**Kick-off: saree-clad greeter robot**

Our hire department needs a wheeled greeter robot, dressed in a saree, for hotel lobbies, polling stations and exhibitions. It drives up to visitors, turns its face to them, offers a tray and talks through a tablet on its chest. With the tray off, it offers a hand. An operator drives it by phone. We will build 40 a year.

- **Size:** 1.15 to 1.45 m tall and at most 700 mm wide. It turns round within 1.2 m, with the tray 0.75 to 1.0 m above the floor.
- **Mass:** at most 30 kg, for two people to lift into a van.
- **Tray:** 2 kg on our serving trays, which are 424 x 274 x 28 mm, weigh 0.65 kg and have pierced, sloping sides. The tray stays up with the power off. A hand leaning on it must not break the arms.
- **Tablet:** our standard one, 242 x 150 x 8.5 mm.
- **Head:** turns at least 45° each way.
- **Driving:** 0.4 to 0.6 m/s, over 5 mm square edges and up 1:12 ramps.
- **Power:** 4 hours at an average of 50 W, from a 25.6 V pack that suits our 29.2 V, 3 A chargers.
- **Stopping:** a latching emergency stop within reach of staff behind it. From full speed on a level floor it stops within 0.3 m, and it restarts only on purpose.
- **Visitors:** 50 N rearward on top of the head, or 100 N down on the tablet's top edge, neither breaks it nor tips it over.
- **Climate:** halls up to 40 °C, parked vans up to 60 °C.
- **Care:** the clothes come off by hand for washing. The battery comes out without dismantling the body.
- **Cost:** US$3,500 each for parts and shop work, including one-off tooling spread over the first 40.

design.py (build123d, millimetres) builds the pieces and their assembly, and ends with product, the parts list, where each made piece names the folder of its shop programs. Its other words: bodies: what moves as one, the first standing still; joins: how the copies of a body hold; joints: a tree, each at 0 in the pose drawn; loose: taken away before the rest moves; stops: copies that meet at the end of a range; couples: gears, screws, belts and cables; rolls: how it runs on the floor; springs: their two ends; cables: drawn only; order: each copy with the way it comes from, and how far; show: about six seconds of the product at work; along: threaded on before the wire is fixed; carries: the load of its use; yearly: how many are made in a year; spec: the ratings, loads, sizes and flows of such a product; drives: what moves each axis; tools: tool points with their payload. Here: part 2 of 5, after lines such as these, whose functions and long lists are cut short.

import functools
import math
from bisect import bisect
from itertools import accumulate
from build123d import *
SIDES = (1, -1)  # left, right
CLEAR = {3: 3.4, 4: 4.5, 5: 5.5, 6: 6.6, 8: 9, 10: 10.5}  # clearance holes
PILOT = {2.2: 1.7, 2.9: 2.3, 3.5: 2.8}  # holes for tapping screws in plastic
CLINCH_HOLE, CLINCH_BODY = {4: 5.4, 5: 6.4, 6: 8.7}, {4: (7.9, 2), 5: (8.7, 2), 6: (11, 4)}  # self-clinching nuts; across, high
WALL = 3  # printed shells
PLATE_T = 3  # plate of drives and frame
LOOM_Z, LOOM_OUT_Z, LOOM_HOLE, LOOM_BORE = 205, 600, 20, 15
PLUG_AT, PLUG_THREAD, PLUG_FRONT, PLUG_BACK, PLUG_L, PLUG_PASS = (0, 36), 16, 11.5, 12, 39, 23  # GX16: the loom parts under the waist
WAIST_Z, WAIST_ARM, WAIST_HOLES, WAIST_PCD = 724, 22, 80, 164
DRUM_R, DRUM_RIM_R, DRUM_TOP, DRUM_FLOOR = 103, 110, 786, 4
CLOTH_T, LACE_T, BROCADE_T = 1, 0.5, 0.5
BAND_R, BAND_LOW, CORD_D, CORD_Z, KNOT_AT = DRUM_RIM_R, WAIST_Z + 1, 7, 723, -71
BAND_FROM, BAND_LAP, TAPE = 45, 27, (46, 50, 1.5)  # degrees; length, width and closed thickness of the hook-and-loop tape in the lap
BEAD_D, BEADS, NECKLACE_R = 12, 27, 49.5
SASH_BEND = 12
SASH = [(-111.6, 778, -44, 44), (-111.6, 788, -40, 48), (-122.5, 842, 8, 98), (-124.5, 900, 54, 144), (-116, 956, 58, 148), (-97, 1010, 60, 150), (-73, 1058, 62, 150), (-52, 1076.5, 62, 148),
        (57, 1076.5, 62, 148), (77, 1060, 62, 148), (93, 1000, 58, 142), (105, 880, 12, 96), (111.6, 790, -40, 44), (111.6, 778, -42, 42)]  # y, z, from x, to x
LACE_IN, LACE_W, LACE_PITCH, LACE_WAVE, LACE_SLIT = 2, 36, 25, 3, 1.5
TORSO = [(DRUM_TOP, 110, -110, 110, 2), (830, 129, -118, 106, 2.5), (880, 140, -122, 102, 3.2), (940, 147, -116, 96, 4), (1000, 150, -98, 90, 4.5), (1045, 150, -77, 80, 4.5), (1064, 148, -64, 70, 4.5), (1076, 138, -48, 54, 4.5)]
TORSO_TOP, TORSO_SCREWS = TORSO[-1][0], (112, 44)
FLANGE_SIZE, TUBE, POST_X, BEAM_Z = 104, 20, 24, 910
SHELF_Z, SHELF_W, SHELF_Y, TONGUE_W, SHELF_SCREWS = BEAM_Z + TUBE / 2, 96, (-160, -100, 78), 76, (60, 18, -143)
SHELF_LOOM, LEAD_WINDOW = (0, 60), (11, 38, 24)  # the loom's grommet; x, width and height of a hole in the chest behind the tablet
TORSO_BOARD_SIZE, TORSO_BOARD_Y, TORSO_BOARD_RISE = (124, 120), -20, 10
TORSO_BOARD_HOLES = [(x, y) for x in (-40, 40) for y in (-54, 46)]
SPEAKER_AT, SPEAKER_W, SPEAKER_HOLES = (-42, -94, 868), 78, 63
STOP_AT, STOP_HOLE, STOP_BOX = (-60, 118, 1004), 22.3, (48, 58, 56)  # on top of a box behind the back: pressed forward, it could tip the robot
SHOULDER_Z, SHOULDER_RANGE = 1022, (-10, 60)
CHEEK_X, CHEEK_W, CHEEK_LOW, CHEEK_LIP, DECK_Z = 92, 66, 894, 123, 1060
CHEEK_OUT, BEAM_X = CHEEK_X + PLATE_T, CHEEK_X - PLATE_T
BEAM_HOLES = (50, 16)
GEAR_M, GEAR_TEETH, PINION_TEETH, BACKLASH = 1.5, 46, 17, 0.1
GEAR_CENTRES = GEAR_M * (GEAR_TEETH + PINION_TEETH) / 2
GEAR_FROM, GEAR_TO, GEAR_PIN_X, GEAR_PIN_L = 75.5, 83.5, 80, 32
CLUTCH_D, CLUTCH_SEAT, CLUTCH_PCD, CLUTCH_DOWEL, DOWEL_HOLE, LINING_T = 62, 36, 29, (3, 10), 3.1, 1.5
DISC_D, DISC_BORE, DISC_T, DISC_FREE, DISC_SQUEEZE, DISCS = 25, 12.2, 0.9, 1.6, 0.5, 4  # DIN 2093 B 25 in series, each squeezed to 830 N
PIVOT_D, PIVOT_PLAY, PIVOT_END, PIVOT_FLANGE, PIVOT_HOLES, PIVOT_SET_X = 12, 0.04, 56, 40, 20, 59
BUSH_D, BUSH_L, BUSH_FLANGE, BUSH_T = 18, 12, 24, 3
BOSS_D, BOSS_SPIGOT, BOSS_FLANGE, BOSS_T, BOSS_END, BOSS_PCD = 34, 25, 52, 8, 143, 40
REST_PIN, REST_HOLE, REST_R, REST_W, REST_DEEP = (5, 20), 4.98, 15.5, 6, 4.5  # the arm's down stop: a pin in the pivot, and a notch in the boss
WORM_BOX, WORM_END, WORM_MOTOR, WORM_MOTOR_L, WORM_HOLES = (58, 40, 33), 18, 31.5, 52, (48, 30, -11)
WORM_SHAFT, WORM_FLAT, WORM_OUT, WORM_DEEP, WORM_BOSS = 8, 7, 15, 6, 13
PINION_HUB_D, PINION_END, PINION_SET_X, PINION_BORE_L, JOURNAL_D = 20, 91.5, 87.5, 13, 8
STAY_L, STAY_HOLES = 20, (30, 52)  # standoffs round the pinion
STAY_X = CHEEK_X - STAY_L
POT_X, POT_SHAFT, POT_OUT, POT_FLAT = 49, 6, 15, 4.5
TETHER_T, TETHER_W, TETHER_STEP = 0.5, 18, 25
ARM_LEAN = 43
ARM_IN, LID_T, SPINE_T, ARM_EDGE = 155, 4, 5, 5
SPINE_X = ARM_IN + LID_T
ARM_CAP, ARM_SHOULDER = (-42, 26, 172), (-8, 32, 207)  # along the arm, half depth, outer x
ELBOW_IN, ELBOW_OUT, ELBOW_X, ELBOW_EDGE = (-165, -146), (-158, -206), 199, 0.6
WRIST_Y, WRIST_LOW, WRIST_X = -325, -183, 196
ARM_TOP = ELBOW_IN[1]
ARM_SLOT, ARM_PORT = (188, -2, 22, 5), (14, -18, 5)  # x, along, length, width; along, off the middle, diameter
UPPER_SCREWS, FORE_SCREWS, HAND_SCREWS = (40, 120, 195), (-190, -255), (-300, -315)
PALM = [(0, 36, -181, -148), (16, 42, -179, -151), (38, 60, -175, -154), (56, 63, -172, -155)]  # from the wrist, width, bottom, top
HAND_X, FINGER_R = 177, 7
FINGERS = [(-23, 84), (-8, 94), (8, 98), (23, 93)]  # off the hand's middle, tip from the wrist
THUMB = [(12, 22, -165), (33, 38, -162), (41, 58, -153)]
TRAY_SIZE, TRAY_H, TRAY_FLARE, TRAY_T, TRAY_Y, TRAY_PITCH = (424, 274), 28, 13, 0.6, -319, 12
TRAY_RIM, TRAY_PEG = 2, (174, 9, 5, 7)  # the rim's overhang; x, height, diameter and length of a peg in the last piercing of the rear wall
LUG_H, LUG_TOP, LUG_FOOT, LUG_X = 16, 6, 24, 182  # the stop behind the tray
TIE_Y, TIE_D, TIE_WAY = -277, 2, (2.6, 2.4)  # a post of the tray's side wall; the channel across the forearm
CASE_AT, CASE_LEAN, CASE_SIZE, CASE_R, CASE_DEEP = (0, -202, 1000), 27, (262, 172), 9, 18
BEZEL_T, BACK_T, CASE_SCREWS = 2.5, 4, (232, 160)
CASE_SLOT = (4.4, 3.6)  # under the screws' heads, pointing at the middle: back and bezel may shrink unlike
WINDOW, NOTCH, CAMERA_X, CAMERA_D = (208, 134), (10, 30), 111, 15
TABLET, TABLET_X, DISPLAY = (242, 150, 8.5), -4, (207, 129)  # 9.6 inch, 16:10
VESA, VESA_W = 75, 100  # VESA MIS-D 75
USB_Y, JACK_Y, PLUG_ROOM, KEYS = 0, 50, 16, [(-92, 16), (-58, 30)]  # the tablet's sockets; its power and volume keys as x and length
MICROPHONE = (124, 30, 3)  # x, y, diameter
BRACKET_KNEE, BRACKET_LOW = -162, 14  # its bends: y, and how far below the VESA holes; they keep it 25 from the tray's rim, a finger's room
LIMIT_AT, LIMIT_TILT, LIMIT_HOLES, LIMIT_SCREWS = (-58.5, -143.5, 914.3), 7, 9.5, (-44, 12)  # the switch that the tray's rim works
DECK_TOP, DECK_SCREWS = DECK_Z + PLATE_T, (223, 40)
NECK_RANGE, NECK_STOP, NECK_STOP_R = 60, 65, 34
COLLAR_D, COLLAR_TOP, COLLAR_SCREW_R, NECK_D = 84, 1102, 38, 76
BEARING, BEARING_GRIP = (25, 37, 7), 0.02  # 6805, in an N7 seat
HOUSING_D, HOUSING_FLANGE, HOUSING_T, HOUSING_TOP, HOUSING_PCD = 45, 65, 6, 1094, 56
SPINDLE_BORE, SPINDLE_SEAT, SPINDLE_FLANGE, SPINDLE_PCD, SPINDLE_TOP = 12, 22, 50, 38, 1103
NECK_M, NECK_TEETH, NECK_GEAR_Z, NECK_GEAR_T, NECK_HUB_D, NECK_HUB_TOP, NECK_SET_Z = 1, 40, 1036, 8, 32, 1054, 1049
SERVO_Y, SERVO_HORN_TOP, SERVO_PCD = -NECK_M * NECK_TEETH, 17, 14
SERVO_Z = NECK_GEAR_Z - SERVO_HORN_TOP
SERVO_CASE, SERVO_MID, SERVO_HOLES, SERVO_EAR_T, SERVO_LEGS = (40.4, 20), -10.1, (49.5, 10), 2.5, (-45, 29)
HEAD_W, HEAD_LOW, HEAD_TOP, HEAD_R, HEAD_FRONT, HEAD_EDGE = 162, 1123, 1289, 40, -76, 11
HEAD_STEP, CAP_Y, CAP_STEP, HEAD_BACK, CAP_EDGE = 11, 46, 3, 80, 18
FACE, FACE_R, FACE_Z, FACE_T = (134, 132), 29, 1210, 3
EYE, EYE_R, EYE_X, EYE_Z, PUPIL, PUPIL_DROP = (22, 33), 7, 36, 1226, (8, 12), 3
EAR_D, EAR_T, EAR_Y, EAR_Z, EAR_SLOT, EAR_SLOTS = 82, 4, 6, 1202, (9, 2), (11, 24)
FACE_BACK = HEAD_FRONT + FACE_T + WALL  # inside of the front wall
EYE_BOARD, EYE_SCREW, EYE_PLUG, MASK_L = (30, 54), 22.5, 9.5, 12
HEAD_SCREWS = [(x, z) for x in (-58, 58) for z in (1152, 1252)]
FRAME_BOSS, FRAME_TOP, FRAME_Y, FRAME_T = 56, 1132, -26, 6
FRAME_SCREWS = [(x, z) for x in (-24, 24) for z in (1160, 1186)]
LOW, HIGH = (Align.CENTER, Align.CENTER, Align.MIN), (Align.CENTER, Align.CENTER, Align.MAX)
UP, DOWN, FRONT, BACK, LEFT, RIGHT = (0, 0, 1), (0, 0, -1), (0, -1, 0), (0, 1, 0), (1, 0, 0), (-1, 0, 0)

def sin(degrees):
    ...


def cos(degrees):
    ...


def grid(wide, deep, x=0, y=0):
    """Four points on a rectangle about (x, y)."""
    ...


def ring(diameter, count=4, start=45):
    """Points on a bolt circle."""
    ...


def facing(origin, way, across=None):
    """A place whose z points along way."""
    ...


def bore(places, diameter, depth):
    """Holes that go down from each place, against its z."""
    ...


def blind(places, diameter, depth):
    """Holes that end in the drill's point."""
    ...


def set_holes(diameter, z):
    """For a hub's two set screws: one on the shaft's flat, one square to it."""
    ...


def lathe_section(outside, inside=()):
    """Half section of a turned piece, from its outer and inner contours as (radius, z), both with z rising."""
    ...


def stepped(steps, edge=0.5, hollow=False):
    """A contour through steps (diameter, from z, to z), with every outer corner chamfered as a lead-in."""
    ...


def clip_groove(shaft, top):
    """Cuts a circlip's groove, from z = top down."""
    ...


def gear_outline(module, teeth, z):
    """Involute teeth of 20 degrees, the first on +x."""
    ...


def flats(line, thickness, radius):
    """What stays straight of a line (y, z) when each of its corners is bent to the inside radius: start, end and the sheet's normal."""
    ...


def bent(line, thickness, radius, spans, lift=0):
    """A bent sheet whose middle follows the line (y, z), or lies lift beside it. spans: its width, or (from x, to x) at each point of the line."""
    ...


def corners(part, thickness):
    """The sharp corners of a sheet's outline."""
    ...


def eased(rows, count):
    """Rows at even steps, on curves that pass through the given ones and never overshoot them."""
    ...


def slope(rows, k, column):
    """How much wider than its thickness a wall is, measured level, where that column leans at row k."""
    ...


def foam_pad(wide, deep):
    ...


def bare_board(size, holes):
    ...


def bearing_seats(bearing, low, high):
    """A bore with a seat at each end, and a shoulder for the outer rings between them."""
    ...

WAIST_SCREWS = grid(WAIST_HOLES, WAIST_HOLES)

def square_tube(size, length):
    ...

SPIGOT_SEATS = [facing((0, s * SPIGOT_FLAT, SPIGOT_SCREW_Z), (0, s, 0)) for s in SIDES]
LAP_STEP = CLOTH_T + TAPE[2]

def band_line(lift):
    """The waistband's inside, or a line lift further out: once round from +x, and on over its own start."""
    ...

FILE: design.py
def make_waistband():
    inner, outer = band_line(0), band_line(CLOTH_T)
    ends = [Edge.make_line(inner[0] @ 0, outer[0] @ 0), Edge.make_line(inner[-1] @ 1, outer[-1] @ 1)]
    with BuildPart() as band:
        extrude(Face(Wire([*inner, *outer, *ends])), DRUM_TOP - BAND_LOW, dir=UP)
    return band.part


def make_band_tape():
    """Hooks and loops, pressed together."""
    long, wide, thick = TAPE
    r, span = BAND_R + CLOTH_T, math.degrees(long / (BAND_R + CLOTH_T))
    with BuildPart() as tape:
        revolve(lathe_section([(r + thick, -wide / 2), (r + thick, wide / 2)], [(r, -wide / 2), (r, wide / 2)]).rotate(Axis.Z, -span / 2), Axis.Z, span)
    return tape.part


def make_waist_cord():
    """Two turns over the band and its lap, and their knot."""
    around = BAND_R + CLOTH_T + LAP_STEP / 2 + CORD_D / 2
    with BuildPart() as cord:
        with BuildSketch(Plane.XZ):
            with Locations((around, 0), (around, CORD_D - 0.5)):
                Circle(CORD_D / 2)
        revolve(axis=Axis.Z)
        with Locations(((around + CORD_D / 2 + 0.5) * cos(KNOT_AT), (around + CORD_D / 2 + 0.5) * sin(KNOT_AT), 1)):
            Sphere(CORD_D)
    return cord.part


def make_necklace():
    """Beads that lie round the neck on z = 0."""
    with BuildPart() as necklace:
        with Locations((0, 0, BEAD_D / 2)):
            with PolarLocations(NECKLACE_R, BEADS):
                Sphere(BEAD_D / 2)
    return necklace.part


def make_sash():
    """From the waistband up the chest, over the left shoulder and down the back."""
    with BuildPart() as sash:
        add(bent([row[:2] for row in SASH], CLOTH_T, SASH_BEND, [row[2:] for row in SASH]))
    return sash.part


def make_sash_lace():
    """Open lattice trim beside a wavy double line, sewn along the sash's outer edge."""
    line, outer = [row[:2] for row in SASH], [row[3] - LACE_IN for row in SASH]
    with BuildPart() as lace:
        add(bent(line, LACE_T, SASH_BEND + (CLOTH_T - LACE_T) / 2, [(x - LACE_W, x) for x in outer], lift=(CLOTH_T + LACE_T) / 2))
        for k, (a, b, normal) in enumerate(flats(line, CLOTH_T, SASH_BEND)):
            long = (b - a).length
            count = round(long / LACE_PITCH - 0.2)
            if not count:
                continue
            step, skew = long / count, (outer[k + 1] - outer[k]) / long
            at = lambda x, y: (x + skew * y, y)
            diamond = lambda x, y, wide, high: [at(x + dx, y + dy) for dx, dy in ((wide, 0), (0, high), (-wide, 0), (0, -high))]
            crest = LACE_W - LACE_WAVE - LACE_SLIT / 2
            with BuildSketch(Plane(a + Vector(outer[k] - LACE_W, 0, 0), LEFT, normal)):
                for n in range(count):
                    Polygon(*diamond(0, (n + 0.5) * step, 9, 0.4 * step), align=None)
                    Polygon(*diamond(22, (n + 0.5) * step, 7, 0.36 * step), align=None)
                    SlotArc(Edge.make_three_point_arc(*(at(crest - dip, (n + share) * step) for dip, share in ((LACE_WAVE, 0.1), (0, 0.5), (LACE_WAVE, 0.9)))), LACE_SLIT)
                    if n:
                        Polygon(*diamond(11, n * step, 8, 0.36 * step), align=None)
                        Polygon(*diamond(LACE_W, n * step, LACE_WAVE, 0.3 * step), align=None)
            extrude(amount=2 * CLOTH_T, both=True, mode=Mode.SUBTRACT)
    return lace.part


# ---------------------------------------------------------------- torso

POST_Z = WAIST_Z + PLATE_T
POST_L = BEAM_Z - TUBE / 2 - POST_Z
SHELF_TOP = SHELF_Z + PLATE_T
TORSO_BOARD_FEET = [(x, y + TORSO_BOARD_Y) for x, y in TORSO_BOARD_HOLES]
BRACKET_SCREWS = grid(*SHELF_SCREWS[:2], 0, SHELF_SCREWS[2])
PINION_Z = SHOULDER_Z - GEAR_CENTRES
SPEAKER_PLANE = Plane(SPEAKER_AT, LEFT, FRONT)
SPEAKER_SEATS = [Location(SPEAKER_PLANE) * facing((x, y, 0), DOWN) for x, y in grid(SPEAKER_HOLES, SPEAKER_HOLES)]
SEAT_DEPTH = 6  # screw heads sunk in the shoulders


def torso_section(z, half, front, back, fullness):
    """Two superelliptic arcs that meet on the seam, y = 0."""
    edges = []
    for depth in (front, back):
        turns = [k * math.pi / 400 for k in range(401)]
        fine = [Vector(half * math.copysign(abs(math.cos(t)) ** (2 / fullness), math.cos(t)), depth * abs(math.sin(t)) ** (2 / fullness) * (0 < k < 400), z) for k, t in enumerate(turns)]
        run = [0, *accumulate((b - a).length for a, b in zip(fine, fine[1:]))]
        spots = [(bisect(run, s := run[-1] * k / 16) - 1, s) for k in range(1, 16)]
        points = [fine[0], *(fine[i] + (fine[i + 1] - fine[i]) * ((s - run[i]) / (run[i + 1] - run[i])) for i, s in spots), fine[-1]]
        ways = [Vector(0, way * math.copysign(run[-1] / 16, depth), 0) for way in (1, -1)]
        edges.append(Edge.make_spline(points, ways, parameters=list(range(17)), scale=False))
    return edges


@functools.cache
def torso_half(side, wall=0):
    """The front (-1) or back (1) of the torso; with wall, the room inside it, open at the waist and at the seam."""
    rows, sections = eased(TORSO, 24), []
    for k, (z, half, front, back, fullness) in enumerate(rows):
        arc = torso_section(z, half - wall * slope(rows, k, 1), front + wall * slope(rows, k, 2), back - wall * slope(rows, k, 3), fullness)[side > 0]
        past = [arc @ u - Vector(0, side * wall, 0) for u in (1, 0)] if wall else []
        rim = [arc @ 1, *past, arc @ 0]
        sections.append(Wire([arc, *(Edge.make_line(a, b) for a, b in zip(rim, rim[1:]))]))
    with BuildPart() as half:
        add(Solid.make_loft(sections))
        if wall:
            split(bisect_by=Plane.XY.offset(TORSO_TOP - wall), keep=Keep.BOTTOM)
    return half.part


def torso_shell(side, fittings=None):
    """What both shells have: two screws into the neck deck, one into the waist drum, and half holes for neck and shoulders."""
    tops = [(x, y, TORSO_TOP) for x, y in grid(*TORSO_SCREWS) if y * side > 0]
    waist = SPIGOT_SEATS[side < 0]
    with BuildPart() as room:
        add(torso_half(side, WALL))
        bore(tops, 13, TORSO_TOP - DECK_TOP)
        bore([waist * Pos(0, 0, 20)], 14, 20)
        if fittings is not None:
            add(fittings, mode=Mode.SUBTRACT)
    with BuildPart() as shell:
        add(torso_half(side))
        add(room.part, mode=Mode.SUBTRACT)
        bore(tops, CLEAR[4], TORSO_TOP - DECK_TOP)
        bore(tops, 8, SEAT_DEPTH)
        bore([waist * Pos(0, 0, 20)], CLEAR[4], 20)
        bore([waist * Pos(0, 0, 24)], 8.5, 20)
        bore([(0, 0, TORSO_TOP)], COLLAR_D + 0.8, 2 * WALL)
        bore([facing((s * ARM_IN, 0, SHOULDER_Z), (s, 0, 0)) for s in SIDES], PIVOT_FLANGE + 3, 15)
    return shell.part


def make_chest_shell():
    with BuildPart() as seat:  # a duct from the loudspeaker to its grille
        with BuildSketch(SPEAKER_PLANE):
            Circle(SPEAKER_W / 2)
            Circle(SPEAKER_W / 2 - WALL, mode=Mode.SUBTRACT)
            with GridLocations(SPEAKER_HOLES, SPEAKER_HOLES, 2, 2):
                Circle(6.5)
        extrude(amount=40)
    with BuildPart() as shell:
        add(torso_shell(-1, seat.part))
        bore(SPEAKER_SEATS, PILOT[3.5], 8)
        with BuildSketch(SPEAKER_PLANE):
            for k in range(-3, 4):
                with Locations((8 * k, 0)):
                    SlotOverall(62 - 3 * k * k, 4, rotation=90)
        extrude(amount=40, mode=Mode.SUBTRACT)
        with BuildSketch(Plane.XZ.offset(100)):  # the shelf comes through, and the tablet's and the limit switch's leads with their plugs
            with Locations((0, SHELF_Z - 1)):
                RectangleRounded(TONGUE_W + 2, PLATE_T + 2, 1, align=(Align.CENTER, Align.MIN))
            with Locations((LEAD_WINDOW[0], SHELF_Z)):
                RectangleRounded(*LEAD_WINDOW[1:], 4, align=(Align.CENTER, Align.MIN))
        extrude(amount=30, mode=Mode.SUBTRACT)
    return shell.part


def make_back_shell():
    """With a box behind it, open to the inside, for the stop button"""
    (x, y, z), (wide, deep, high) = STOP_AT, STOP_BOX
    rear_top = (Align.CENTER, Align.MAX, Align.MAX)
    with BuildPart() as box:
        with Locations((x, y + wide / 2, z)):
            Box(wide, deep, high, align=rear_top)
        fillet(box.faces().sort_by(Axis.Y)[-1].edges(), 4)
    with BuildPart() as shell:
        add(torso_shell(1))
        add(box.part)
        with Locations((x, y + wide / 2 - WALL, z - WALL)):
            Box(wide - 2 * WALL, deep, high - 2 * WALL, align=rear_top, mode=Mode.SUBTRACT)
        bore([STOP_AT], STOP_HOLE, WALL)
    return shell.part


def make_waist_flange():
    """Screwed and plugged from below: with the skirt off, the upper body lifts off whole."""
    with BuildPart() as flange:
        with BuildSketch():
            RectangleRounded(FLANGE_SIZE, FLANGE_SIZE, 12)
            for places, d in (([PLUG_AT], PLUG_THREAD + 0.2), (WAIST_SCREWS, CLINCH_HOLE[6])):
                with Locations(*places):
                    Circle(d / 2, mode=Mode.SUBTRACT)
        extrude(amount=PLATE_T)
    return flange.part


def make_post():
    return square_tube(TUBE, POST_L)


def make_beam():
    return square_tube(TUBE, 2 * BEAM_X)


def make_beam_end():
    """A shoulder, built on the bench with its arm, is screwed to it from outside."""
    with BuildPart() as plate:
        with BuildSketch():
            RectangleRounded(2 * (BEAM_Z - CHEEK_LOW), CHEEK_W, 5)
            with GridLocations(*BEAM_HOLES[::-1], 2, 2):
                Circle(CLINCH_HOLE[5] / 2, mode=Mode.SUBTRACT)
        extrude(amount=PLATE_T)
    return plate.part


def make_shelf():
    """Carries the torso board, and reaches out through the chest for the tablet."""
    with BuildPart() as shelf:
        with BuildSketch():
            with Locations((0, SHELF_Y[2])):
                for wide, front in zip((TONGUE_W, SHELF_W), SHELF_Y):
                    RectangleRounded(wide, SHELF_Y[2] - front, 6, align=(Align.CENTER, Align.MAX))
            with Locations((0, 28)):
                RectangleRounded(56, 28, 8, mode=Mode.SUBTRACT)
            for places, d in (([SHELF_LOOM], LOOM_HOLE), (TORSO_BOARD_FEET, 3), (BRACKET_SCREWS, CLEAR[5])):
                with Locations(*places):
                    Circle(d / 2, mode=Mode.SUBTRACT)
        extrude(amount=PLATE_T)
    return shelf.part


def make_torso_board():
    """Two shoulder drivers, the neck servo's converter, the amplifier, and the plugs of everything above the waist."""
    return bare_board(TORSO_BOARD_SIZE, TORSO_BOARD_HOLES)


# ---------------------------------------------------------------- shoulders: z runs outward along the axis, x points up

WORM_SCREWS = grid(*WORM_HOLES[:2], WORM_HOLES[2] - GEAR_CENTRES)
STAYS = grid(*STAY_HOLES, -GEAR_CENTRES)
STAY_BACK = STAY_X - PLATE_T
BEAM_SCREWS = grid(*BEAM_HOLES[::-1], BEAM_Z - SHOULDER_Z)
LIP_SCREWS = [(s * DECK_SCREWS[1] / 2, DECK_SCREWS[0] / 2, DECK_Z) for s in SIDES]


def on_cheek(places):
    return [facing((across, CHEEK_OUT, SHOULDER_Z + high), BACK) for high, across in places]


def make_cheek():
    """Carries one shoulder, and the neck deck on its lip; outward is +y. Reamed seats for the boss and the motor fix the gears' centres."""
    x, top = CHEEK_X + PLATE_T / 2, DECK_Z - PLATE_T / 2
    with BuildPart() as cheek:
        add(bent([(x, CHEEK_LOW), (x, top), (CHEEK_LIP, top)], PLATE_T, PLATE_T, CHEEK_W))
        fillet(corners(cheek, PLATE_T), 5)
        for places, d in (([(0, 0)], BOSS_SPIGOT), (ring(BOSS_PCD) + BEAM_SCREWS, CLEAR[5]), ([(-GEAR_CENTRES, 0)], WORM_BOSS), (WORM_SCREWS + STAYS, CLEAR[4])):
            bore(on_cheek(places), d, PLATE_T)
        bore(LIP_SCREWS, CLINCH_HOLE[5], PLATE_T)
    return cheek.part


BOSS_OUTSIDE = stepped([(BOSS_SPIGOT - 0.03, CHEEK_X, CHEEK_OUT), (BOSS_FLANGE, CHEEK_OUT, CHEEK_OUT + BOSS_T), (BOSS_D, CHEEK_OUT + BOSS_T, BOSS_END)])
BOSS_INSIDE = stepped([(BUSH_D, CHEEK_X, BOSS_END)], hollow=True)
REST_AT = (-REST_R, 0)
REST_TO = 180 - SHOULDER_RANGE[0] - math.degrees((REST_W - REST_PIN[0]) / 2 / REST_R)
REST_FROM = 270 - REST_TO


def make_shoulder_boss():
    """Both bushes sit in its one bore, H7. The pivot's pin meets one end of its notch in the left shoulder, and the other in the right, where it is turned a quarter."""
    with BuildPart() as housing:
        revolve(lathe_section(BOSS_OUTSIDE, BOSS_INSIDE), Axis.Z)
        bore([(x, y, CHEEK_OUT + BOSS_T) for x, y in ring(BOSS_PCD)], 5, BOSS_T)
        with BuildSketch(Plane.XY.offset(BOSS_END)):
            SlotArc(CenterArc((0, 0), REST_R, REST_FROM, REST_TO - REST_FROM), REST_W)
        extrude(amount=-REST_DEEP, mode=Mode.SUBTRACT)
    return housing.part


PIVOT_SHOULDER, PIVOT_BORE_L = BOSS_END + BUSH_T + 0.1, 8.5
PIVOT_OUTSIDE = stepped([(PIVOT_D - PIVOT_PLAY, PIVOT_END, PIVOT_SHOULDER), (PIVOT_FLANGE, PIVOT_SHOULDER, SPINE_X), (PIVOT_D, SPINE_X, SPINE_X + 4)])


def make_shoulder_pivot():
    with BuildPart() as pivot:
        revolve(lathe_section(PIVOT_OUTSIDE), Axis.Z)
        bore([(x, y, SPINE_X) for x, y in grid(PIVOT_HOLES, PIVOT_HOLES)], 5, SPINE_X - PIVOT_SHOULDER)
        bore([(*REST_AT, SPINE_X)], REST_HOLE, SPINE_X - PIVOT_SHOULDER)  # a press fit for the stop pin
        bore([facing((0, PIVOT_D / 2, GEAR_PIN_X), BACK)], 4, PIVOT_D)  # spring pin
        clip_groove(PIVOT_D, CLUTCH_GROOVE)
        bore([facing((0, 0, PIVOT_END), DOWN)], POT_SHAFT + 0.1, PIVOT_BORE_L)
        bore([facing((PIVOT_D / 2, 0, PIVOT_SET_X), LEFT)], 3, PIVOT_D / 2)
    return pivot.part


def tip_diameter(module, teeth):
    return module * (teeth + 2)


# The gear sits in a slip clutch between two linings: 2 x 0.3 x 830 N x 25 mm = 12.5 N m. The loaded tray takes 5.3 N m, or 8.4 with the whole load over
# one hand; the motor could give 13. A circlip sets the springs, so nothing is adjusted; they are squeezed 2 mm in all, and still give 9.7 N m when each
# lining has lost 0.3 mm. Over 32 N on the loaded tray's front rim (20 N, worn) slip both, and the arms sink 10 degrees onto their down stops, where the
# load stays on. The sensor reads the arm, so a slip loses no angle, and the drive brings the tray back to level.
CLUTCH_SLIP = 12.5
CLUTCH_FROM, CLUTCH_FACE, CLUTCH_TO = GEAR_FROM - 0.8, GEAR_TO + LINING_T, CHEEK_X - BUSH_T - 0.1
PRESSURE_X = GEAR_FROM - LINING_T - PLATE_T
DISC_H = DISC_FREE - DISC_SQUEEZE
CAP_X = PRESSURE_X - DISCS * DISC_H - PLATE_T
CLUTCH_GROOVE, DOWEL_X = CAP_X + 0.1, PRESSURE_X + 0.7
CLUTCH_OUTSIDE = stepped([(CLUTCH_SEAT - 0.1, CLUTCH_FROM, CLUTCH_FACE), (CLUTCH_D, CLUTCH_FACE, CLUTCH_FACE + 3), (BUSH_FLANGE, CLUTCH_FACE + 3, CLUTCH_TO)], 0.3)
CLUTCH_INSIDE = stepped([(PIVOT_D, CLUTCH_FROM, CLUTCH_TO)], 0.3, hollow=True)
CLUTCH_DOWELS, DOWEL_DEEP = ring(CLUTCH_PCD, 2, 0), DOWEL_X + CLUTCH_DOWEL[1] - CLUTCH_FROM
DOWEL_SEATS = [facing((x, y, CLUTCH_FROM), DOWN) for x, y in CLUTCH_DOWELS]
CLUTCH_PIN = facing((0, CLUTCH_SEAT / 2, GEAR_PIN_X), BACK)
GEAR_OUTSIDE = stepped([(tip_diameter(GEAR_M, GEAR_TEETH), GEAR_FROM, GEAR_TO)], 0.3)
GEAR_INSIDE = stepped([(CLUTCH_SEAT, GEAR_FROM, GEAR_TO)], 0.3, hollow=True)


def make_clutch_hub():
    """Pinned to the pivot; the gear covers the pin's ends."""
    with BuildPart() as hub:
        revolve(lathe_section(CLUTCH_OUTSIDE, CLUTCH_INSIDE), Axis.Z)
        bore([CLUTCH_PIN], 4, CLUTCH_SEAT)
        blind(DOWEL_SEATS, CLUTCH_DOWEL[0], DOWEL_DEEP)
    return hub.part


def clutch_ring(diameter):
    with BuildPart() as plate:
        Cylinder(diameter / 2, PLATE_T, align=LOW)
        Hole(DISC_BORE / 2)
    return plate.part


def make_pressure_plate():
    """Slides on two dowels, which turn it with the hub."""
    with BuildPart() as plate:
        add(clutch_ring(CLUTCH_D))
        bore([(x, y, PLATE_T) for x, y in CLUTCH_DOWELS], DOWEL_HOLE, PLATE_T)
    return plate.part


def make_clutch_cap():
    """Between the springs and their circlip."""
    return clutch_ring(DISC_D + 3)


def cut_teeth(module, teeth, low, high):
    """Cuts the gaps between the teeth out of the blank in hand."""
    rim = Face(Wire.make_circle(tip_diameter(module, teeth) / 2 + 1, Plane.XY.offset(low)), [gear_outline(module, teeth, low).outer_wire()])
    extrude(rim, high - low, dir=UP, mode=Mode.SUBTRACT)


def make_shoulder_gear():
    with BuildPart() as gear:
        revolve(lathe_section(GEAR_OUTSIDE, GEAR_INSIDE), Axis.Z)
        cut_teeth(GEAR_M, GEAR_TEETH, GEAR_FROM, GEAR_TO)
    return gear.part


JOURNAL_END, JOURNAL_TOP = STAY_X - PLATE_T - 2.5, STAY_X + 1.5
PINION_OUTSIDE = stepped([(JOURNAL_D - 0.04, JOURNAL_END, JOURNAL_TOP), (14, JOURNAL_TOP, GEAR_FROM), (tip_diameter(GEAR_M, PINION_TEETH), GEAR_FROM, GEAR_TO), (PINION_HUB_D, GEAR_TO, PINION_END)], 0.3)


def make_shoulder_pinion():
    """Sits on the worm motor's shaft; its far end runs in a bush, which takes the tooth load off the motor."""
    with BuildPart() as pinion:
        revolve(lathe_section(PINION_OUTSIDE), Axis.Z)
        cut_teeth(GEAR_M, PINION_TEETH, GEAR_FROM, GEAR_TO)
        bore([(0, 0, PINION_END)], WORM_SHAFT + 0.02, PINION_BORE_L)
        bore(set_holes(PINION_HUB_D, PINION_SET_X), 4, PINION_HUB_D / 2)
    return pinion.part


def make_stay_plate():
    """Holds the pinion's bush. It centres itself on the journal, and is then clamped to the stays."""
    with BuildPart() as plate:
        with BuildSketch() as plan:
            with Locations((-GEAR_CENTRES, 0)):
                Rectangle(STAY_HOLES[0] + 12, STAY_HOLES[1] + 12)
            Circle(CLUTCH_D / 2 + 2, mode=Mode.SUBTRACT)
            fillet(plan.vertices(), 4)
            for places, d in (([(-GEAR_CENTRES, 0)], JOURNAL_D + 2), (STAYS, CLEAR[4])):
                with Locations(*places):
                    Circle(d / 2, mode=Mode.SUBTRACT)
        extrude(amount=PLATE_T)
    return plate.part


def make_sensor_tether():
    """A springy strip that keeps the angle sensor from turning, and lets it ride on the pivot; it reaches down along +y."""
    foot, seat, reach = STAY_BACK - TETHER_T / 2, POT_X + TETHER_T / 2, -STAYS[-1][0]
    with BuildPart() as tether:
        add(bent([(reach, foot), (TETHER_STEP, foot), (TETHER_STEP, seat), (-TETHER_W / 2, seat)], TETHER_T, 2 * TETHER_T, TETHER_W))
        fillet(corners(tether, TETHER_T).group_by(Axis.Y)[0], 4)
        with BuildSketch(Plane.XY.offset(STAY_BACK)):
            with Locations((0, reach)):
                RectangleRounded(STAY_HOLES[1] + 10, 10, 4)
        extrude(amount=-TETHER_T)
        bore([(across, reach, STAY_BACK) for _, across in STAYS[2:]], CLEAR[4], TETHER_T)
        bore([(0, 0, POT_X + TETHER_T)], 7.2, TETHER_T)
    return tether.part


# ---------------------------------------------------------------- arms: the left one, about the shoulder's axis


def along_arm(along, off=0):
    """(y, z) of a place down the upper arm, off its middle toward the front."""
    return (-along * sin(ARM_LEAN) - off * cos(ARM_LEAN), -along * cos(ARM_LEAN) + off * sin(ARM_LEAN))


def in_upper(y, z):
    """The same place for the upper arm's shell and lid, which are drawn lying along -y."""
    return (y * sin(ARM_LEAN) + z * cos(ARM_LEAN), z * sin(ARM_LEAN) - y * cos(ARM_LEAN))


# Sections: upper or front edge, lower or rear edge, outer x
UPPER_ARM = [*(((-u, half), (-u, -half), x) for u, half, x in (ARM_CAP, ARM_SHOULDER)), (in_upper(*ELBOW_IN), in_upper(*ELBOW_OUT), ELBOW_X)]
FOREARM = [(ELBOW_IN, ELBOW_OUT, ELBOW_X), ((WRIST_Y, ARM_TOP), (WRIST_Y, WRIST_LOW), WRIST_X)]
HAND_Z = (ARM_TOP + WRIST_LOW) / 2
UPPER_SEATS = [along_arm(u, -0.005 * u) for u in UPPER_SCREWS]
FORE_SEATS = [(y, HAND_Z + (y - WRIST_Y) * (ELBOW_OUT[1] - WRIST_LOW) / (ELBOW_OUT[0] - WRIST_Y) / 2) for y in FORE_SCREWS]
HAND_SEATS = [(y, HAND_Z) for y in HAND_SCREWS]
SHELL_X = SPINE_X + SPINE_T
COUNTERSINK = 9  # ISO 10642 M4


def arm_face(section, inner, outer=None, inset=0, edges=(0, ARM_EDGE)):
    """One section of the arm from x = inner outward, with the chamfers of its inner and outer edges."""
    a, b, x = Vector(0, *section[0]), Vector(0, *section[1]), Vector(1, 0, 0)
    way, outer = (b - a).normalized(), outer or section[2] - inset
    a, b, (c, d) = a + way * inset, b - way * inset, edges
    side = lambda p, w: ([p + w * c + x * inner, p + x * (inner + c)] if c else [p + x * inner]) + ([p + x * (outer - d), p + w * d + x * outer] if d else [p + x * outer])
    return Face(Wire.make_polygon(side(a, way) + side(b, -way)[::-1]))


def on_arm(seats, x):
    return [facing((x, y, z), RIGHT) for y, z in seats]

def blunt(sections):
    """Takes the sharp edge off the elbow's mitre."""
    for front, rear, _ in (sections[0], sections[-1]):
        if front[0] != rear[0]:
            way = math.copysign(1, front[0] - rear[0])
            split(bisect_by=Plane((0, rear[0] + way * ELBOW_EDGE, 0), z_dir=(0, way, 0)))
            if rear == ELBOW_OUT:
                split(bisect_by=Plane.XY.offset(rear[1] + ELBOW_EDGE))


def tie_way(more=0):
    """Cuts the channel that keeps a tie in its place, under the tray."""
    with Locations((HAND_X, TIE_Y, ARM_TOP)):
        Box(2 * (ELBOW_X - ARM_IN), TIE_WAY[0] + 2 * more, TIE_WAY[1] + more, align=HIGH, mode=Mode.SUBTRACT)


def arm_shell(sections, room, seats, tied=False):
    with BuildPart() as hollow:
        loft([arm_face(s, SPINE_X - 1, inset=WALL + 0.4) for s in room], ruled=True)
        bore(on_arm(seats, SHELL_X), 11, 50)
        with Locations(*[(SHELL_X + 1, y, z) for y, z in seats]):  # a rib ties each boss to the wall
            Box(50, 2, 50, align=(Align.MIN, Align.CENTER, Align.MIN), mode=Mode.SUBTRACT)
        if tied:
            tie_way(WALL)
    with BuildPart() as shell:
        loft([arm_face(s, SPINE_X) for s in sections], ruled=True)
        blunt(sections)
        add(hollow.part, mode=Mode.SUBTRACT)
        bore(on_arm(seats, SHELL_X), 5, 12)
    return shell.part


def make_left_upper_arm():
    u, half, x = ARM_CAP
    cap = ((-u - WALL, half + 0.5), (-u - WALL, -half - 0.5), x + 2)
    slot_x, along, long, wide = ARM_SLOT
    with BuildPart() as shell:
        add(arm_shell(UPPER_ARM, [cap, *UPPER_ARM[1:]], [in_upper(*seat) for seat in UPPER_SEATS]))
        with BuildSketch(Plane((slot_x, -along, ARM_SHOULDER[1]), (ARM_SHOULDER[2] - x, u - ARM_SHOULDER[0], 0), UP)):
            SlotOverall(long, wide)
        extrude(amount=2 * WALL, both=True, mode=Mode.SUBTRACT)
        bore([facing((ARM_SHOULDER[2], -ARM_PORT[0], ARM_PORT[1]), LEFT)], ARM_PORT[2], 8)
    return shell.part


def make_left_forearm():
    """The tray is pushed home against its lug, and its peg then holds the tray's rear wall sideways and down."""
    foot, lean, (x, high, d, long) = TRAY_Y + TRAY_SIZE[1] / 2 - TRAY_FLARE - TRAY_RIM + 0.1, TRAY_FLARE / TRAY_H, TRAY_PEG
    with BuildPart() as shell:
        add(arm_shell(FOREARM, FOREARM, FORE_SEATS, tied=True))
        tie_way()
        with BuildSketch(Plane.YZ.offset(SPINE_X)):
            with Locations((foot, ARM_TOP)):
                Polygon((0, 0), (LUG_FOOT, 0), (LUG_H * lean + LUG_TOP, LUG_H), (LUG_H * lean, LUG_H), align=None)
        extrude(amount=LUG_X - SPINE_X)
        add(facing((x, foot + high * lean + d / 2, ARM_TOP + high), FRONT) * make_dowel(d, long + d / 2, 1))
    return shell.part


def arm_lid(sections, seats):
    with BuildPart() as lid:
        loft([arm_face(s, ARM_IN, SPINE_X, edges=(LID_T - 1, 0)) for s in sections], ruled=True)
        blunt(sections)
        with Locations(*on_arm(seats, ARM_IN)):
            CounterSinkHole(CLEAR[4] / 2, COUNTERSINK / 2, LID_T, 90)
    return lid.part


def make_left_upper_lid():
    with BuildPart() as lid:
        add(arm_lid(UPPER_ARM, [in_upper(*seat) for seat in UPPER_SEATS]))
        bore(on_arm([(0, 0)], ARM_IN), PIVOT_FLANGE + 1, LID_T)
    return lid.part


def make_left_forearm_lid():
    with BuildPart() as lid:
        add(arm_lid(FOREARM, FORE_SEATS + HAND_SEATS))
        tie_way()
    return lid.part


def finger(joints, radius):
    """Tapering bones between round knuckles."""
    points = [Vector(p) for p in joints]
    for k, (a, b) in enumerate(zip(points, points[1:])):
        add(Solid.make_cone(radius + 0.9 - 0.5 * k - 0.2, radius + 0.4 - 0.5 * k - 0.3, (b - a).length, Plane(a, z_dir=b - a)))
        add(Plane(b, z_dir=b - a) * Solid.make_sphere(radius + 0.5 - 0.5 * k))


def make_left_hand():
    """Palm up, the fingers curled up to the tray; its spigot plugs the forearm."""
    knuckles, tips = WRIST_Y - PALM[-1][0], ARM_TOP - FINGER_R
    with BuildPart() as hand:
        for back, wide, low, high in PALM:
            with BuildSketch(Plane.XZ.offset(back - WRIST_Y)):
                with Locations((HAND_X, (low + high) / 2)):
                    RectangleRounded(wide, high - low, 7)
        loft()
        for off, long in FINGERS:
            finger([(HAND_X + off * 0.9, knuckles + 8, tips - 10.5), (HAND_X + off, (knuckles + WRIST_Y - long) / 2 + 2, tips - 9), (HAND_X + off * 1.08, WRIST_Y - long, tips)], FINGER_R)
        finger([(HAND_X + off, WRIST_Y - back, z) for off, back, z in THUMB], FINGER_R)
        with BuildSketch(Plane.XZ.offset(-WRIST_Y)):
            with Locations((SHELL_X, HAND_Z)):
                RectangleRounded(WRIST_X - SHELL_X - 6, ARM_TOP - WRIST_LOW - 9, 4, align=(Align.MIN, Align.CENTER))
        extrude(amount=WRIST_Y - HAND_SCREWS[0] - 8)
        bore(on_arm(HAND_SEATS, SHELL_X), 5, 12)
    return hand.part


def mirrored(part):
    with BuildPart() as other:
        add(part)
        mirror(about=Plane.YZ, mode=Mode.REPLACE)
    return other.part


def make_right_upper_arm():
    return mirrored(make_left_upper_arm())


def make_right_forearm():
    return mirrored(make_left_forearm())


def make_right_upper_lid():
    return mirrored(make_left_upper_lid())


def make_right_forearm_lid():
    return mirrored(make_left_forearm_lid())


def make_right_hand():
    return mirrored(make_left_hand())


def make_arm_spine():
    """Upper arm and forearm in one plate, which fixes the elbow; drawn with the arm's (y, z) as (x, y)"""
    knee, way = Vector(ELBOW_IN), (Vector(ELBOW_OUT) - Vector(ELBOW_IN)).normalized()
    outline = [along_arm(-21, 21), along_arm(20, 21), tuple(knee + way * 9)[:2], (WRIST_Y + 2, ARM_TOP - 6), (WRIST_Y + 2, WRIST_LOW + 6), tuple(Vector(ELBOW_OUT) - way * 9)[:2], along_arm(20, -21), along_arm(-21, -21)]
    with BuildPart() as spine:
        with BuildSketch() as plan:
            Polygon(*outline, align=None)
            fillet(plan.vertices(), 6)
            for places, d in (([(0, 0)], PIVOT_D + 0.3), (grid(PIVOT_HOLES, PIVOT_HOLES), CLEAR[5]), (UPPER_SEATS + FORE_SEATS + HAND_SEATS, 5)):
                with Locations(*places):
                    Circle(d / 2, mode=Mode.SUBTRACT)
            with Locations(*[along_arm(u) for u in (66, 94, 145, 170)]):
                Circle(8, mode=Mode.SUBTRACT)
        extrude(amount=SPINE_T)
    return spine.part


# ---------------------------------------------------------------- tablet: its case's front lies on z = 0

CASE_PLANE = Plane(CASE_AT, LEFT, (0, -cos(CASE_LEAN), sin(CASE_LEAN)))
TABLET_BACK = -BEZEL_T - TABLET[2]
BACK_FACE = BACK_T - CASE_DEEP
TABLET_ENDS = [TABLET_X - s * TABLET[0] / 2 for s in SIDES]
PLUG_X = TABLET_ENDS[0] - 4  # the middle of the angled plugs, which go in from the side


def case_notches():
    """Behind the front lip the wall is open for both plugs, and for a finger on the keys"""
    with BuildSketch(Plane.XY.offset(-BEZEL_T)) as notches:
        with Locations(*[(TABLET_ENDS[0], y) for y in (USB_Y, JACK_Y)]):
            Rectangle(PLUG_ROOM, PLUG_ROOM, align=(Align.MAX, Align.CENTER))
        for x, long in KEYS:
            with Locations((x, TABLET[1] / 2)):
                Rectangle(long, PLUG_ROOM, align=(Align.CENTER, Align.MIN))
    return notches.sketch


def make_tablet_bezel():
    with BuildPart() as bezel:
        with BuildSketch():
            RectangleRounded(*CASE_SIZE, CASE_R)
        extrude(amount=BACK_FACE)
        fillet(bezel.faces().sort_by(Axis.Z)[-1].edges(), 2)
        with BuildSketch(Plane.XY.offset(-BEZEL_T)):
            with Locations((TABLET_X, 0)):
                RectangleRounded(TABLET[0] + 0.6, TABLET[1] + 0.6, 8)
            SlotCenterPoint((TABLET_ENDS[1], MICROPHONE[1]), MICROPHONE[:2], MICROPHONE[2] + 1)  # a duct from the tablet's microphone to its port
        extrude(amount=-CASE_DEEP, mode=Mode.SUBTRACT)
        extrude(case_notches(), -CASE_DEEP, mode=Mode.SUBTRACT)
        with BuildSketch():
            with Locations((TABLET_X, 0)):
                RectangleRounded(*WINDOW, 2)
            with Locations((TABLET_X - WINDOW[0] / 2, 0)):
                RectangleRounded(2 * NOTCH[0], NOTCH[1], 4)  # for the home key
            with Locations((CAMERA_X, 0)):
                Circle(CAMERA_D / 2)
            with Locations(MICROPHONE[:2]):
                Circle(MICROPHONE[2] / 2)
        extrude(amount=-BEZEL_T, mode=Mode.SUBTRACT)
        bore([facing((x, y, BACK_FACE), DOWN) for x, y in grid(*CASE_SCREWS)], 4, 8)
    return bezel.part


def make_tablet_back():
    with BuildPart() as back:
        with BuildSketch(Plane.XY.offset(-CASE_DEEP)):
            RectangleRounded(*CASE_SIZE, CASE_R)
        extrude(amount=BACK_T)
        chamfer(back.faces().sort_by(Axis.Z)[0].outer_wire().edges(), 1)
        extrude(case_notches(), -CASE_DEEP, mode=Mode.SUBTRACT)
        with Locations(*[(x, y, BACK_FACE) for x, y in grid(VESA, VESA)]):
            CounterSinkHole(CLEAR[4] / 2, COUNTERSINK / 2, BACK_T, 90)
        with BuildSketch(Plane.XY.offset(BACK_FACE)):
            for x, y in grid(*CASE_SCREWS):
                with Locations((x, y)):
                    SlotOverall(*CASE_SLOT, rotation=math.degrees(math.atan2(y, x)))
        extrude(amount=-BACK_T, mode=Mode.SUBTRACT)
    return back.part


def make_tablet_pad():
    return foam_pad(VESA - 20, TABLET[1] - 20)


BRACKET_TOP = SHELF_TOP + PLATE_T
LIMIT = facing(LIMIT_AT, RIGHT, BACK) * Rot(0, 0, LIMIT_TILT)
LIMIT_SEATS = [LIMIT * Pos(s * LIMIT_HOLES / 2, 0, 0) for s in SIDES]
LIMIT_FEET = [(LIMIT_SCREWS[0], LIMIT_AT[1] + s * LIMIT_SCREWS[1] / 2) for s in SIDES]


def make_limit_holder():
    """Lies on the tablet's bracket and holds the limit switch beside it, 28 behind the tray's rear rim; only the long, thin lever reaches over the rim"""
    (x, y, z), edge, inner, top = LIMIT_AT, -VESA_W / 2 - 0.3, LIMIT_SCREWS[0] + 5, BRACKET_TOP + 9
    with BuildPart() as holder:
        with BuildSketch(Plane.XZ.offset(-y)):
            Polygon((x, z - 4.5), (edge, z - 4.5), (edge, BRACKET_TOP), (inner, BRACKET_TOP), (inner, top), (x, top), align=None)
        extrude(amount=LIMIT_SCREWS[1] / 2 + 5, both=True)
        bore(LIMIT_SEATS, PILOT[2.2], edge - x)
        bore([facing((*foot, BRACKET_TOP), DOWN) for foot in LIMIT_FEET], PILOT[2.9], top - BRACKET_TOP)
    return holder.part


def make_tablet_bracket():
    """From the top of the shelf, over the tray's rim and up the back of the case"""
    low, top = (CASE_PLANE.from_local_coords((0, up, -CASE_DEEP - PLATE_T / 2)) for up in (-VESA / 2 - BRACKET_LOW, VESA / 2 + 12))
    level = SHELF_TOP + PLATE_T / 2
    with BuildPart() as bracket:
        add(bent([(SHELF_SCREWS[2] + 17, level), (BRACKET_KNEE, level), (low.Y, low.Z), (top.Y, top.Z)], PLATE_T, PLATE_T, VESA_W))
        fillet(corners(bracket, PLATE_T), 6)
        bore([(x, y, BRACKET_TOP) for x, y in BRACKET_SCREWS], CLINCH_HOLE[5], PLATE_T)
        bore([(x, y, BRACKET_TOP) for x, y in LIMIT_FEET], 3.2, PLATE_T)
        bore([Location(CASE_PLANE) * Pos(x, y, -CASE_DEEP) for x, y in grid(VESA, VESA)], CLINCH_HOLE[4], PLATE_T)
    return bracket.part


# ---------------------------------------------------------------- neck

COLLAR_SCREWS = ring(2 * COLLAR_SCREW_R, 2, 0)
SERVO_FEET = [(x, SERVO_Y) for x in SERVO_LEGS]
SERVO_SCREWS = grid(*SERVO_HOLES, SERVO_MID, SERVO_Y)
HEAD_MID = (HEAD_LOW + HEAD_TOP) / 2


def make_neck_deck():
    """Ties the cheeks together and carries the whole neck drive."""
    reach, lip = CHEEK_LIP - 2, CHEEK_W / 2 - 3
    with BuildPart() as deck:
        with BuildSketch() as plan:
            Polygon((-reach, -lip), (-68, -lip), (-52, -49), (52, -49), (68, -lip), (reach, -lip), (reach, lip), (68, lip), (40, 43), (-40, 43), (-68, lip), (-reach, lip), align=None)
            fillet(plan.vertices(), 6)
            for places, d in (([(0, 0)], HOUSING_D + 0.2), (ring(HOUSING_PCD), CLEAR[4]), (grid(*DECK_SCREWS), CLEAR[5]), (grid(*TORSO_SCREWS), CLINCH_HOLE[4]), (COLLAR_SCREWS + SERVO_FEET, 3.8)):
                with Locations(*places):
                    Circle(d / 2, mode=Mode.SUBTRACT)
        extrude(amount=PLATE_T)
    return deck.part


HOUSING_OUTSIDE = stepped([(HOUSING_D, DECK_Z, DECK_TOP), (HOUSING_FLANGE, DECK_TOP, DECK_TOP + HOUSING_T), (HOUSING_D, DECK_TOP + HOUSING_T, HOUSING_TOP)])
HOUSING_INSIDE = bearing_seats(BEARING, DECK_Z, HOUSING_TOP)


def make_neck_housing():
    with BuildPart() as housing:
        revolve(lathe_section(HOUSING_OUTSIDE, HOUSING_INSIDE), Axis.Z)
        bore([(x, y, DECK_TOP + HOUSING_T) for x, y in ring(HOUSING_PCD)], 4, HOUSING_T)
    return housing.part


SPINDLE_NECK = HOUSING_TOP + 3
SPINDLE_OUTSIDE = stepped([(SPINDLE_SEAT - 0.04, NECK_GEAR_Z, NECK_HUB_TOP), (BEARING[0], NECK_HUB_TOP, HOUSING_TOP), (28, HOUSING_TOP, SPINDLE_NECK), (SPINDLE_FLANGE, SPINDLE_NECK, SPINDLE_TOP), (SPINDLE_SEAT, SPINDLE_TOP, SPINDLE_TOP + 3)])
SPINDLE_INSIDE = stepped([(SPINDLE_BORE, NECK_GEAR_Z, SPINDLE_TOP + 3)], hollow=True)


def make_neck_spindle():
    """Hollow, for the lead of the eyes."""
    with BuildPart() as spindle:
        revolve(lathe_section(SPINDLE_OUTSIDE, SPINDLE_INSIDE), Axis.Z)
        clip_groove(BEARING[0], DECK_Z)
        bore([(x, y, SPINDLE_TOP) for x, y in ring(SPINDLE_PCD)], 4, SPINDLE_TOP - SPINDLE_NECK)
        bore([facing((0, SPINDLE_SEAT / 2, NECK_SET_Z), BACK)], 4, SPINDLE_SEAT / 2)
    return spindle.part


NECK_GEAR_TOP = NECK_GEAR_Z + NECK_GEAR_T
NECK_GEAR_OUTSIDE = stepped([(tip_diameter(NECK_M, NECK_TEETH), NECK_GEAR_Z, NECK_GEAR_TOP), (NECK_HUB_D, NECK_GEAR_TOP, NECK_HUB_TOP)], 0.3)
NECK_GEAR_INSIDE = stepped([(SPINDLE_SEAT, NECK_GEAR_Z, NECK_HUB_TOP)], 0.3, hollow=True)
SERVO_GEAR_OUTSIDE = stepped([(tip_diameter(NECK_M, NECK_TEETH), NECK_GEAR_Z, NECK_GEAR_TOP)], 0.3)
SERVO_GEAR_INSIDE = stepped([(7, NECK_GEAR_Z, NECK_GEAR_TOP)], 0.3, hollow=True)


def make_neck_gear():
    """A screw through its hub into the spindle's wall carries the torque."""
    with BuildPart() as gear:
        revolve(lathe_section(NECK_GEAR_OUTSIDE, NECK_GEAR_INSIDE), Axis.Z)
        cut_teeth(NECK_M, NECK_TEETH, NECK_GEAR_Z, NECK_GEAR_TOP)
        bore([facing((0, NECK_HUB_D / 2, NECK_SET_Z), BACK)], 4.1, NECK_HUB_D / 2)
    return gear.part


def make_servo_gear():
    with BuildPart() as gear:
        revolve(lathe_section(SERVO_GEAR_OUTSIDE, SERVO_GEAR_INSIDE), Axis.Z)
        cut_teeth(NECK_M, NECK_TEETH, NECK_GEAR_Z, NECK_GEAR_TOP)
        bore([(x, y, NECK_GEAR_TOP) for x, y in ring(SERVO_PCD)], 3.2, NECK_GEAR_T)
    return gear.part


def make_servo_cradle():
    """Hangs under the deck, its legs clear of the gear. It is open in front, so that the servo slides in with its lead on."""
    floor, (near, far), half = 8, SERVO_LEGS, SERVO_CASE[1] / 2 + 0.3
    with BuildPart() as cradle:
        with BuildSketch(Plane.XY.offset(SERVO_Z)) as plan:
            with Locations(((near + far) / 2, SERVO_Y + 4)):
                Rectangle(far - near + 10, 32)
            with Locations((SERVO_MID, SERVO_Y + half)):
                Rectangle(SERVO_CASE[0] + 0.6, 3 * half, align=(Align.CENTER, Align.MAX), mode=Mode.SUBTRACT)
            for row in (0, -1):
                fillet(plan.vertices().group_by(Axis.Y)[row], 2)
        extrude(amount=-floor)
        with BuildSketch(Plane.XY.offset(SERVO_Z)):
            with Locations(*SERVO_FEET):
                RectangleRounded(10, 18, 3)
        extrude(amount=DECK_Z - SERVO_Z)
        bore([(x, y, DECK_Z) for x, y in SERVO_FEET], PILOT[3.5], 13)
        bore([(x, y, SERVO_Z) for x, y in SERVO_SCREWS], PILOT[3.5], floor)
    return cradle.part


STOP_PIN_D, STOP_PIN_L, STOP_PIN_OUT = 4, 20, 6


def make_neck_collar():
    """The lower, fixed step of the neck; a slot in its top stops the head."""
    room = HOUSING_FLANGE / 2 + 0.5
    outside = [(COLLAR_D / 2, DECK_TOP), (COLLAR_D / 2, COLLAR_TOP - 14), (COLLAR_D / 2 - 1.5, COLLAR_TOP - 12), (COLLAR_D / 2 - 1.5, COLLAR_TOP - 2), (COLLAR_D / 2 - 3.5, COLLAR_TOP)]
    inside = [(room, DECK_TOP), (room, DECK_TOP + 10), (SPINDLE_FLANGE / 2 + 2, DECK_TOP + 20), (SPINDLE_FLANGE / 2 + 2, COLLAR_TOP)]
    with BuildPart() as collar:
        revolve(lathe_section(outside, inside), Axis.Z)
        with BuildSketch(Plane.XY.offset(COLLAR_TOP)):
            SlotArc(CenterArc((0, 0), NECK_STOP_R, 90 - NECK_STOP, 2 * NECK_STOP), STOP_PIN_D + 0.8)
        extrude(amount=-STOP_PIN_OUT, mode=Mode.SUBTRACT)
        bore([facing((x, y, DECK_TOP), DOWN) for x, y in COLLAR_SCREWS], PILOT[3.5], 13)
    return collar.part


FRAME_SEAT = SPINDLE_TOP + 10  # under the heads of its four screws


def make_head_frame():
    """The upper, turning step of the neck, and the upright that the head is screwed to."""
    outside = [(NECK_D / 2, SPINDLE_TOP), (NECK_D / 2, HEAD_LOW - 2), (NECK_D / 2 - 1.5, HEAD_LOW - 0.5), (FRAME_BOSS / 2, HEAD_LOW - 0.5), (FRAME_BOSS / 2, FRAME_TOP)]
    inside = [(SPINDLE_SEAT / 2 + 0.15, SPINDLE_TOP), (SPINDLE_SEAT / 2 + 0.15, SPINDLE_TOP + 3.5), (SPINDLE_BORE / 2, SPINDLE_TOP + 8), (SPINDLE_BORE / 2, FRAME_TOP)]
    wide, high = FRAME_SCREWS[-1][0] + 8, FRAME_SCREWS[-1][1] + 8
    with BuildPart() as frame:
        revolve(lathe_section(outside, inside), Axis.Z)
        with BuildSketch(Plane.XZ.offset(-FRAME_Y)):
            Polygon((-10, FRAME_TOP), (10, FRAME_TOP), (wide, FRAME_TOP + wide - 10), (wide, high), (-wide, high), (-wide, FRAME_TOP + wide - 10), align=None)
        extrude(amount=-FRAME_T)
        with BuildSketch(Plane.YZ):
            Polygon((FRAME_Y + FRAME_T, FRAME_TOP), (-SPINDLE_BORE / 2 - 1, FRAME_TOP), (FRAME_Y + FRAME_T, high - 10), align=None)
        extrude(amount=FRAME_T, both=True)
        bore([(x, y, FRAME_TOP) for x, y in ring(SPINDLE_PCD)], CLEAR[4], FRAME_TOP - SPINDLE_TOP)
        bore([(x, y, FRAME_TOP) for x, y in ring(SPINDLE_PCD)], 8, FRAME_TOP - FRAME_SEAT)
        bore([facing((0, NECK_STOP_R, SPINDLE_TOP), DOWN)], STOP_PIN_D + 0.2, STOP_PIN_L - STOP_PIN_OUT)
        bore([facing((x, FRAME_Y + FRAME_T, z), BACK) for x, z in FRAME_SCREWS], 3.8, FRAME_T)
    return frame.part


# ---------------------------------------------------------------- head

EYE_SEATS = [facing((s * EYE_X, FACE_BACK + MASK_L, EYE_Z + t * EYE_SCREW), BACK) for s in SIDES for t in SIDES]
HEAD_SEAT = 6  # under the heads of the rear shell's screws


def head_face(y, inset=0, drop=0):
    """The head's section at y, less inset all round and drop at the top."""
    with BuildSketch(Plane.XZ.offset(-y)) as section:
        with Locations((0, HEAD_MID - drop / 2)):
            RectangleRounded(HEAD_W - 2 * inset, HEAD_TOP - HEAD_LOW - drop - 2 * inset, HEAD_R - inset)
    return section.sketch


def in_head(places, y):
    return [facing((x, y, z), BACK) for x, z in places]


def make_head_front():
    """A rounded box whose brow steps down to the rear shell."""
    with BuildPart() as room:
        loft([head_face(FACE_BACK, WALL), head_face(-HEAD_STEP - 3, WALL), head_face(-1, WALL, HEAD_STEP), head_face(1, WALL, HEAD_STEP)], ruled=True)
        fillet(room.faces().sort_by(Axis.Y)[0].edges(), HEAD_EDGE - 2 * WALL)
        bore(in_head(HEAD_SCREWS, 0), 9, -HEAD_FRONT)
        with Locations(*[(math.copysign(HEAD_W / 2, x) / 2 + x / 2, -6, z) for x, z in HEAD_SCREWS]):
            Box(HEAD_W / 2 - HEAD_SCREWS[-1][0], -HEAD_FRONT, 2, align=(Align.CENTER, Align.MAX, Align.CENTER), mode=Mode.SUBTRACT)  # webs
        bore(in_head(FRAME_SCREWS, FRAME_Y), 11, FRAME_Y - HEAD_FRONT)
        bore(EYE_SEATS, 7, MASK_L + 1)
    with BuildPart() as shell:
        loft([head_face(HEAD_FRONT), head_face(-HEAD_STEP - 2), head_face(0, drop=HEAD_STEP)], ruled=True)
        fillet(shell.faces().sort_by(Axis.Y)[0].edges(), HEAD_EDGE)
        add(room.part, mode=Mode.SUBTRACT)
        with BuildSketch(Plane.XZ.offset(-HEAD_FRONT)):
            with Locations((0, FACE_Z)):
                RectangleRounded(FACE[0] + 0.6, FACE[1] + 0.6, FACE_R + 0.3)
        extrude(amount=-FACE_T, mode=Mode.SUBTRACT)
        with BuildSketch(Plane.XZ.offset(-FACE_BACK)):
            with Locations((-EYE_X, EYE_Z), (EYE_X, EYE_Z)):
                RectangleRounded(EYE[0] - 3, EYE[1] - 3, EYE_R - 1.5)
        extrude(amount=WALL, mode=Mode.SUBTRACT)
        bore([(0, 0, HEAD_LOW + WALL)], FRAME_BOSS + 0.6, WALL)
        bore(in_head(HEAD_SCREWS, 0), 4, 9)
        bore(in_head(FRAME_SCREWS, FRAME_Y), PILOT[3.5], 14)
        bore(EYE_SEATS, PILOT[2.9], 10)
    return shell.part


EAR_SEATS = [facing((s * HEAD_W / 2, EAR_Y, EAR_Z), (s, 0, 0)) for s in SIDES]


def make_head_rear():
    """Lower than the front, with a stepped, rounded cap and a lip that enters the front shell."""
    with BuildPart() as room:
        extrude(head_face(CAP_Y - 2 * WALL, WALL + CAP_STEP, HEAD_STEP), HEAD_BACK - CAP_Y + WALL, dir=BACK)
        fillet(room.faces().sort_by(Axis.Y)[-1].edges(), CAP_EDGE - WALL)
        loft([head_face(y, inset, HEAD_STEP) for y, inset in ((-4, WALL + 2.4), (2, WALL + 2.4), (6, WALL), (CAP_Y - 3 * WALL, WALL), (CAP_Y - 2 * WALL, WALL + CAP_STEP))], ruled=True)
        bore(in_head(HEAD_SCREWS, HEAD_BACK), 11, HEAD_BACK)
        bore(EAR_SEATS, 9, 11)
    with BuildPart() as shell:
        extrude(head_face(0, drop=HEAD_STEP), CAP_Y, dir=BACK)
        chamfer(shell.faces().sort_by(Axis.Y)[-1].edges(), CAP_STEP - 1)
        extrude(head_face(CAP_Y, CAP_STEP, HEAD_STEP), HEAD_BACK - CAP_Y, dir=BACK)
        fillet(shell.faces().sort_by(Axis.Y)[-1].edges(), CAP_EDGE)
        extrude(head_face(0, WALL + 0.4, HEAD_STEP), WALL, dir=FRONT)
        add(room.part, mode=Mode.SUBTRACT)
        bore([(0, 0, HEAD_LOW + 3 * WALL)], FRAME_BOSS + 0.6, 3 * WALL)
        bore(in_head(HEAD_SCREWS, HEAD_BACK), 7, HEAD_BACK - HEAD_SEAT)
        bore(in_head(HEAD_SCREWS, HEAD_SEAT), CLEAR[3], HEAD_SEAT)
        bore(EAR_SEATS, PILOT[2.9], 11)
    return shell.part


EAR_SEAT = 1.5


def make_ear():
    """A dished disc over the seam, with four upright slots round its screw."""
    r = EAR_D / 2
    with BuildPart() as ear:
        revolve(lathe_section([(r, 0), (r, EAR_T - 1.5), (r - 1.5, EAR_T), (r - 7, EAR_T), (r - 10, EAR_T - 1), (12, EAR_T - 1), (10, EAR_T)], [(1.6, 0), (1.6, EAR_SEAT), (3.2, EAR_SEAT), (3.2, EAR_T)]), Axis.Z)
        with BuildSketch():
            with GridLocations(*EAR_SLOTS[::-1], 2, 2):
                SlotOverall(*EAR_SLOT)
        extrude(amount=EAR_T, mode=Mode.SUBTRACT)
    return ear.part


def make_face_panel():
    """The eyes are let into it as red windows"""
    with BuildPart() as panel:
        with BuildSketch():
            RectangleRounded(*FACE, FACE_R)
            with Locations((-EYE_X, EYE_Z - FACE_Z), (EYE_X, EYE_Z - FACE_Z)):
                RectangleRounded(EYE[0] + 0.3, EYE[1] + 0.3, EYE_R + 0.15, mode=Mode.SUBTRACT)
        extrude(amount=FACE_T)
    return panel.part


def make_eye_diffuser():
    with BuildPart() as lens:
        with BuildSketch():
            RectangleRounded(*EYE, EYE_R)
            with Locations((0, -PUPIL_DROP)):
                SlotOverall(PUPIL[1] + 0.4, PUPIL[0] + 0.4, rotation=90, mode=Mode.SUBTRACT)
        extrude(amount=FACE_T)
    return lens.part


def make_eye_mask():
    """A light well between board and face; its post is the pupil."""
    with BuildPart() as mask:
        with BuildSketch():
            RectangleRounded(EYE[0] + 5, 2 * EYE_SCREW - 7.6, 4)
            RectangleRounded(EYE[0] + 1, EYE[1], 2, mode=Mode.SUBTRACT)
        extrude(amount=MASK_L)
        with Locations((0, -PUPIL_DROP, 0)):
            Box(EYE[0] + 2, 2, MASK_L, align=LOW)
        with BuildSketch():
            with Locations((0, -PUPIL_DROP)):
                SlotOverall(PUPIL[1], PUPIL[0], rotation=90)
        extrude(amount=MASK_L + WALL + FACE_T)
    return mask.part
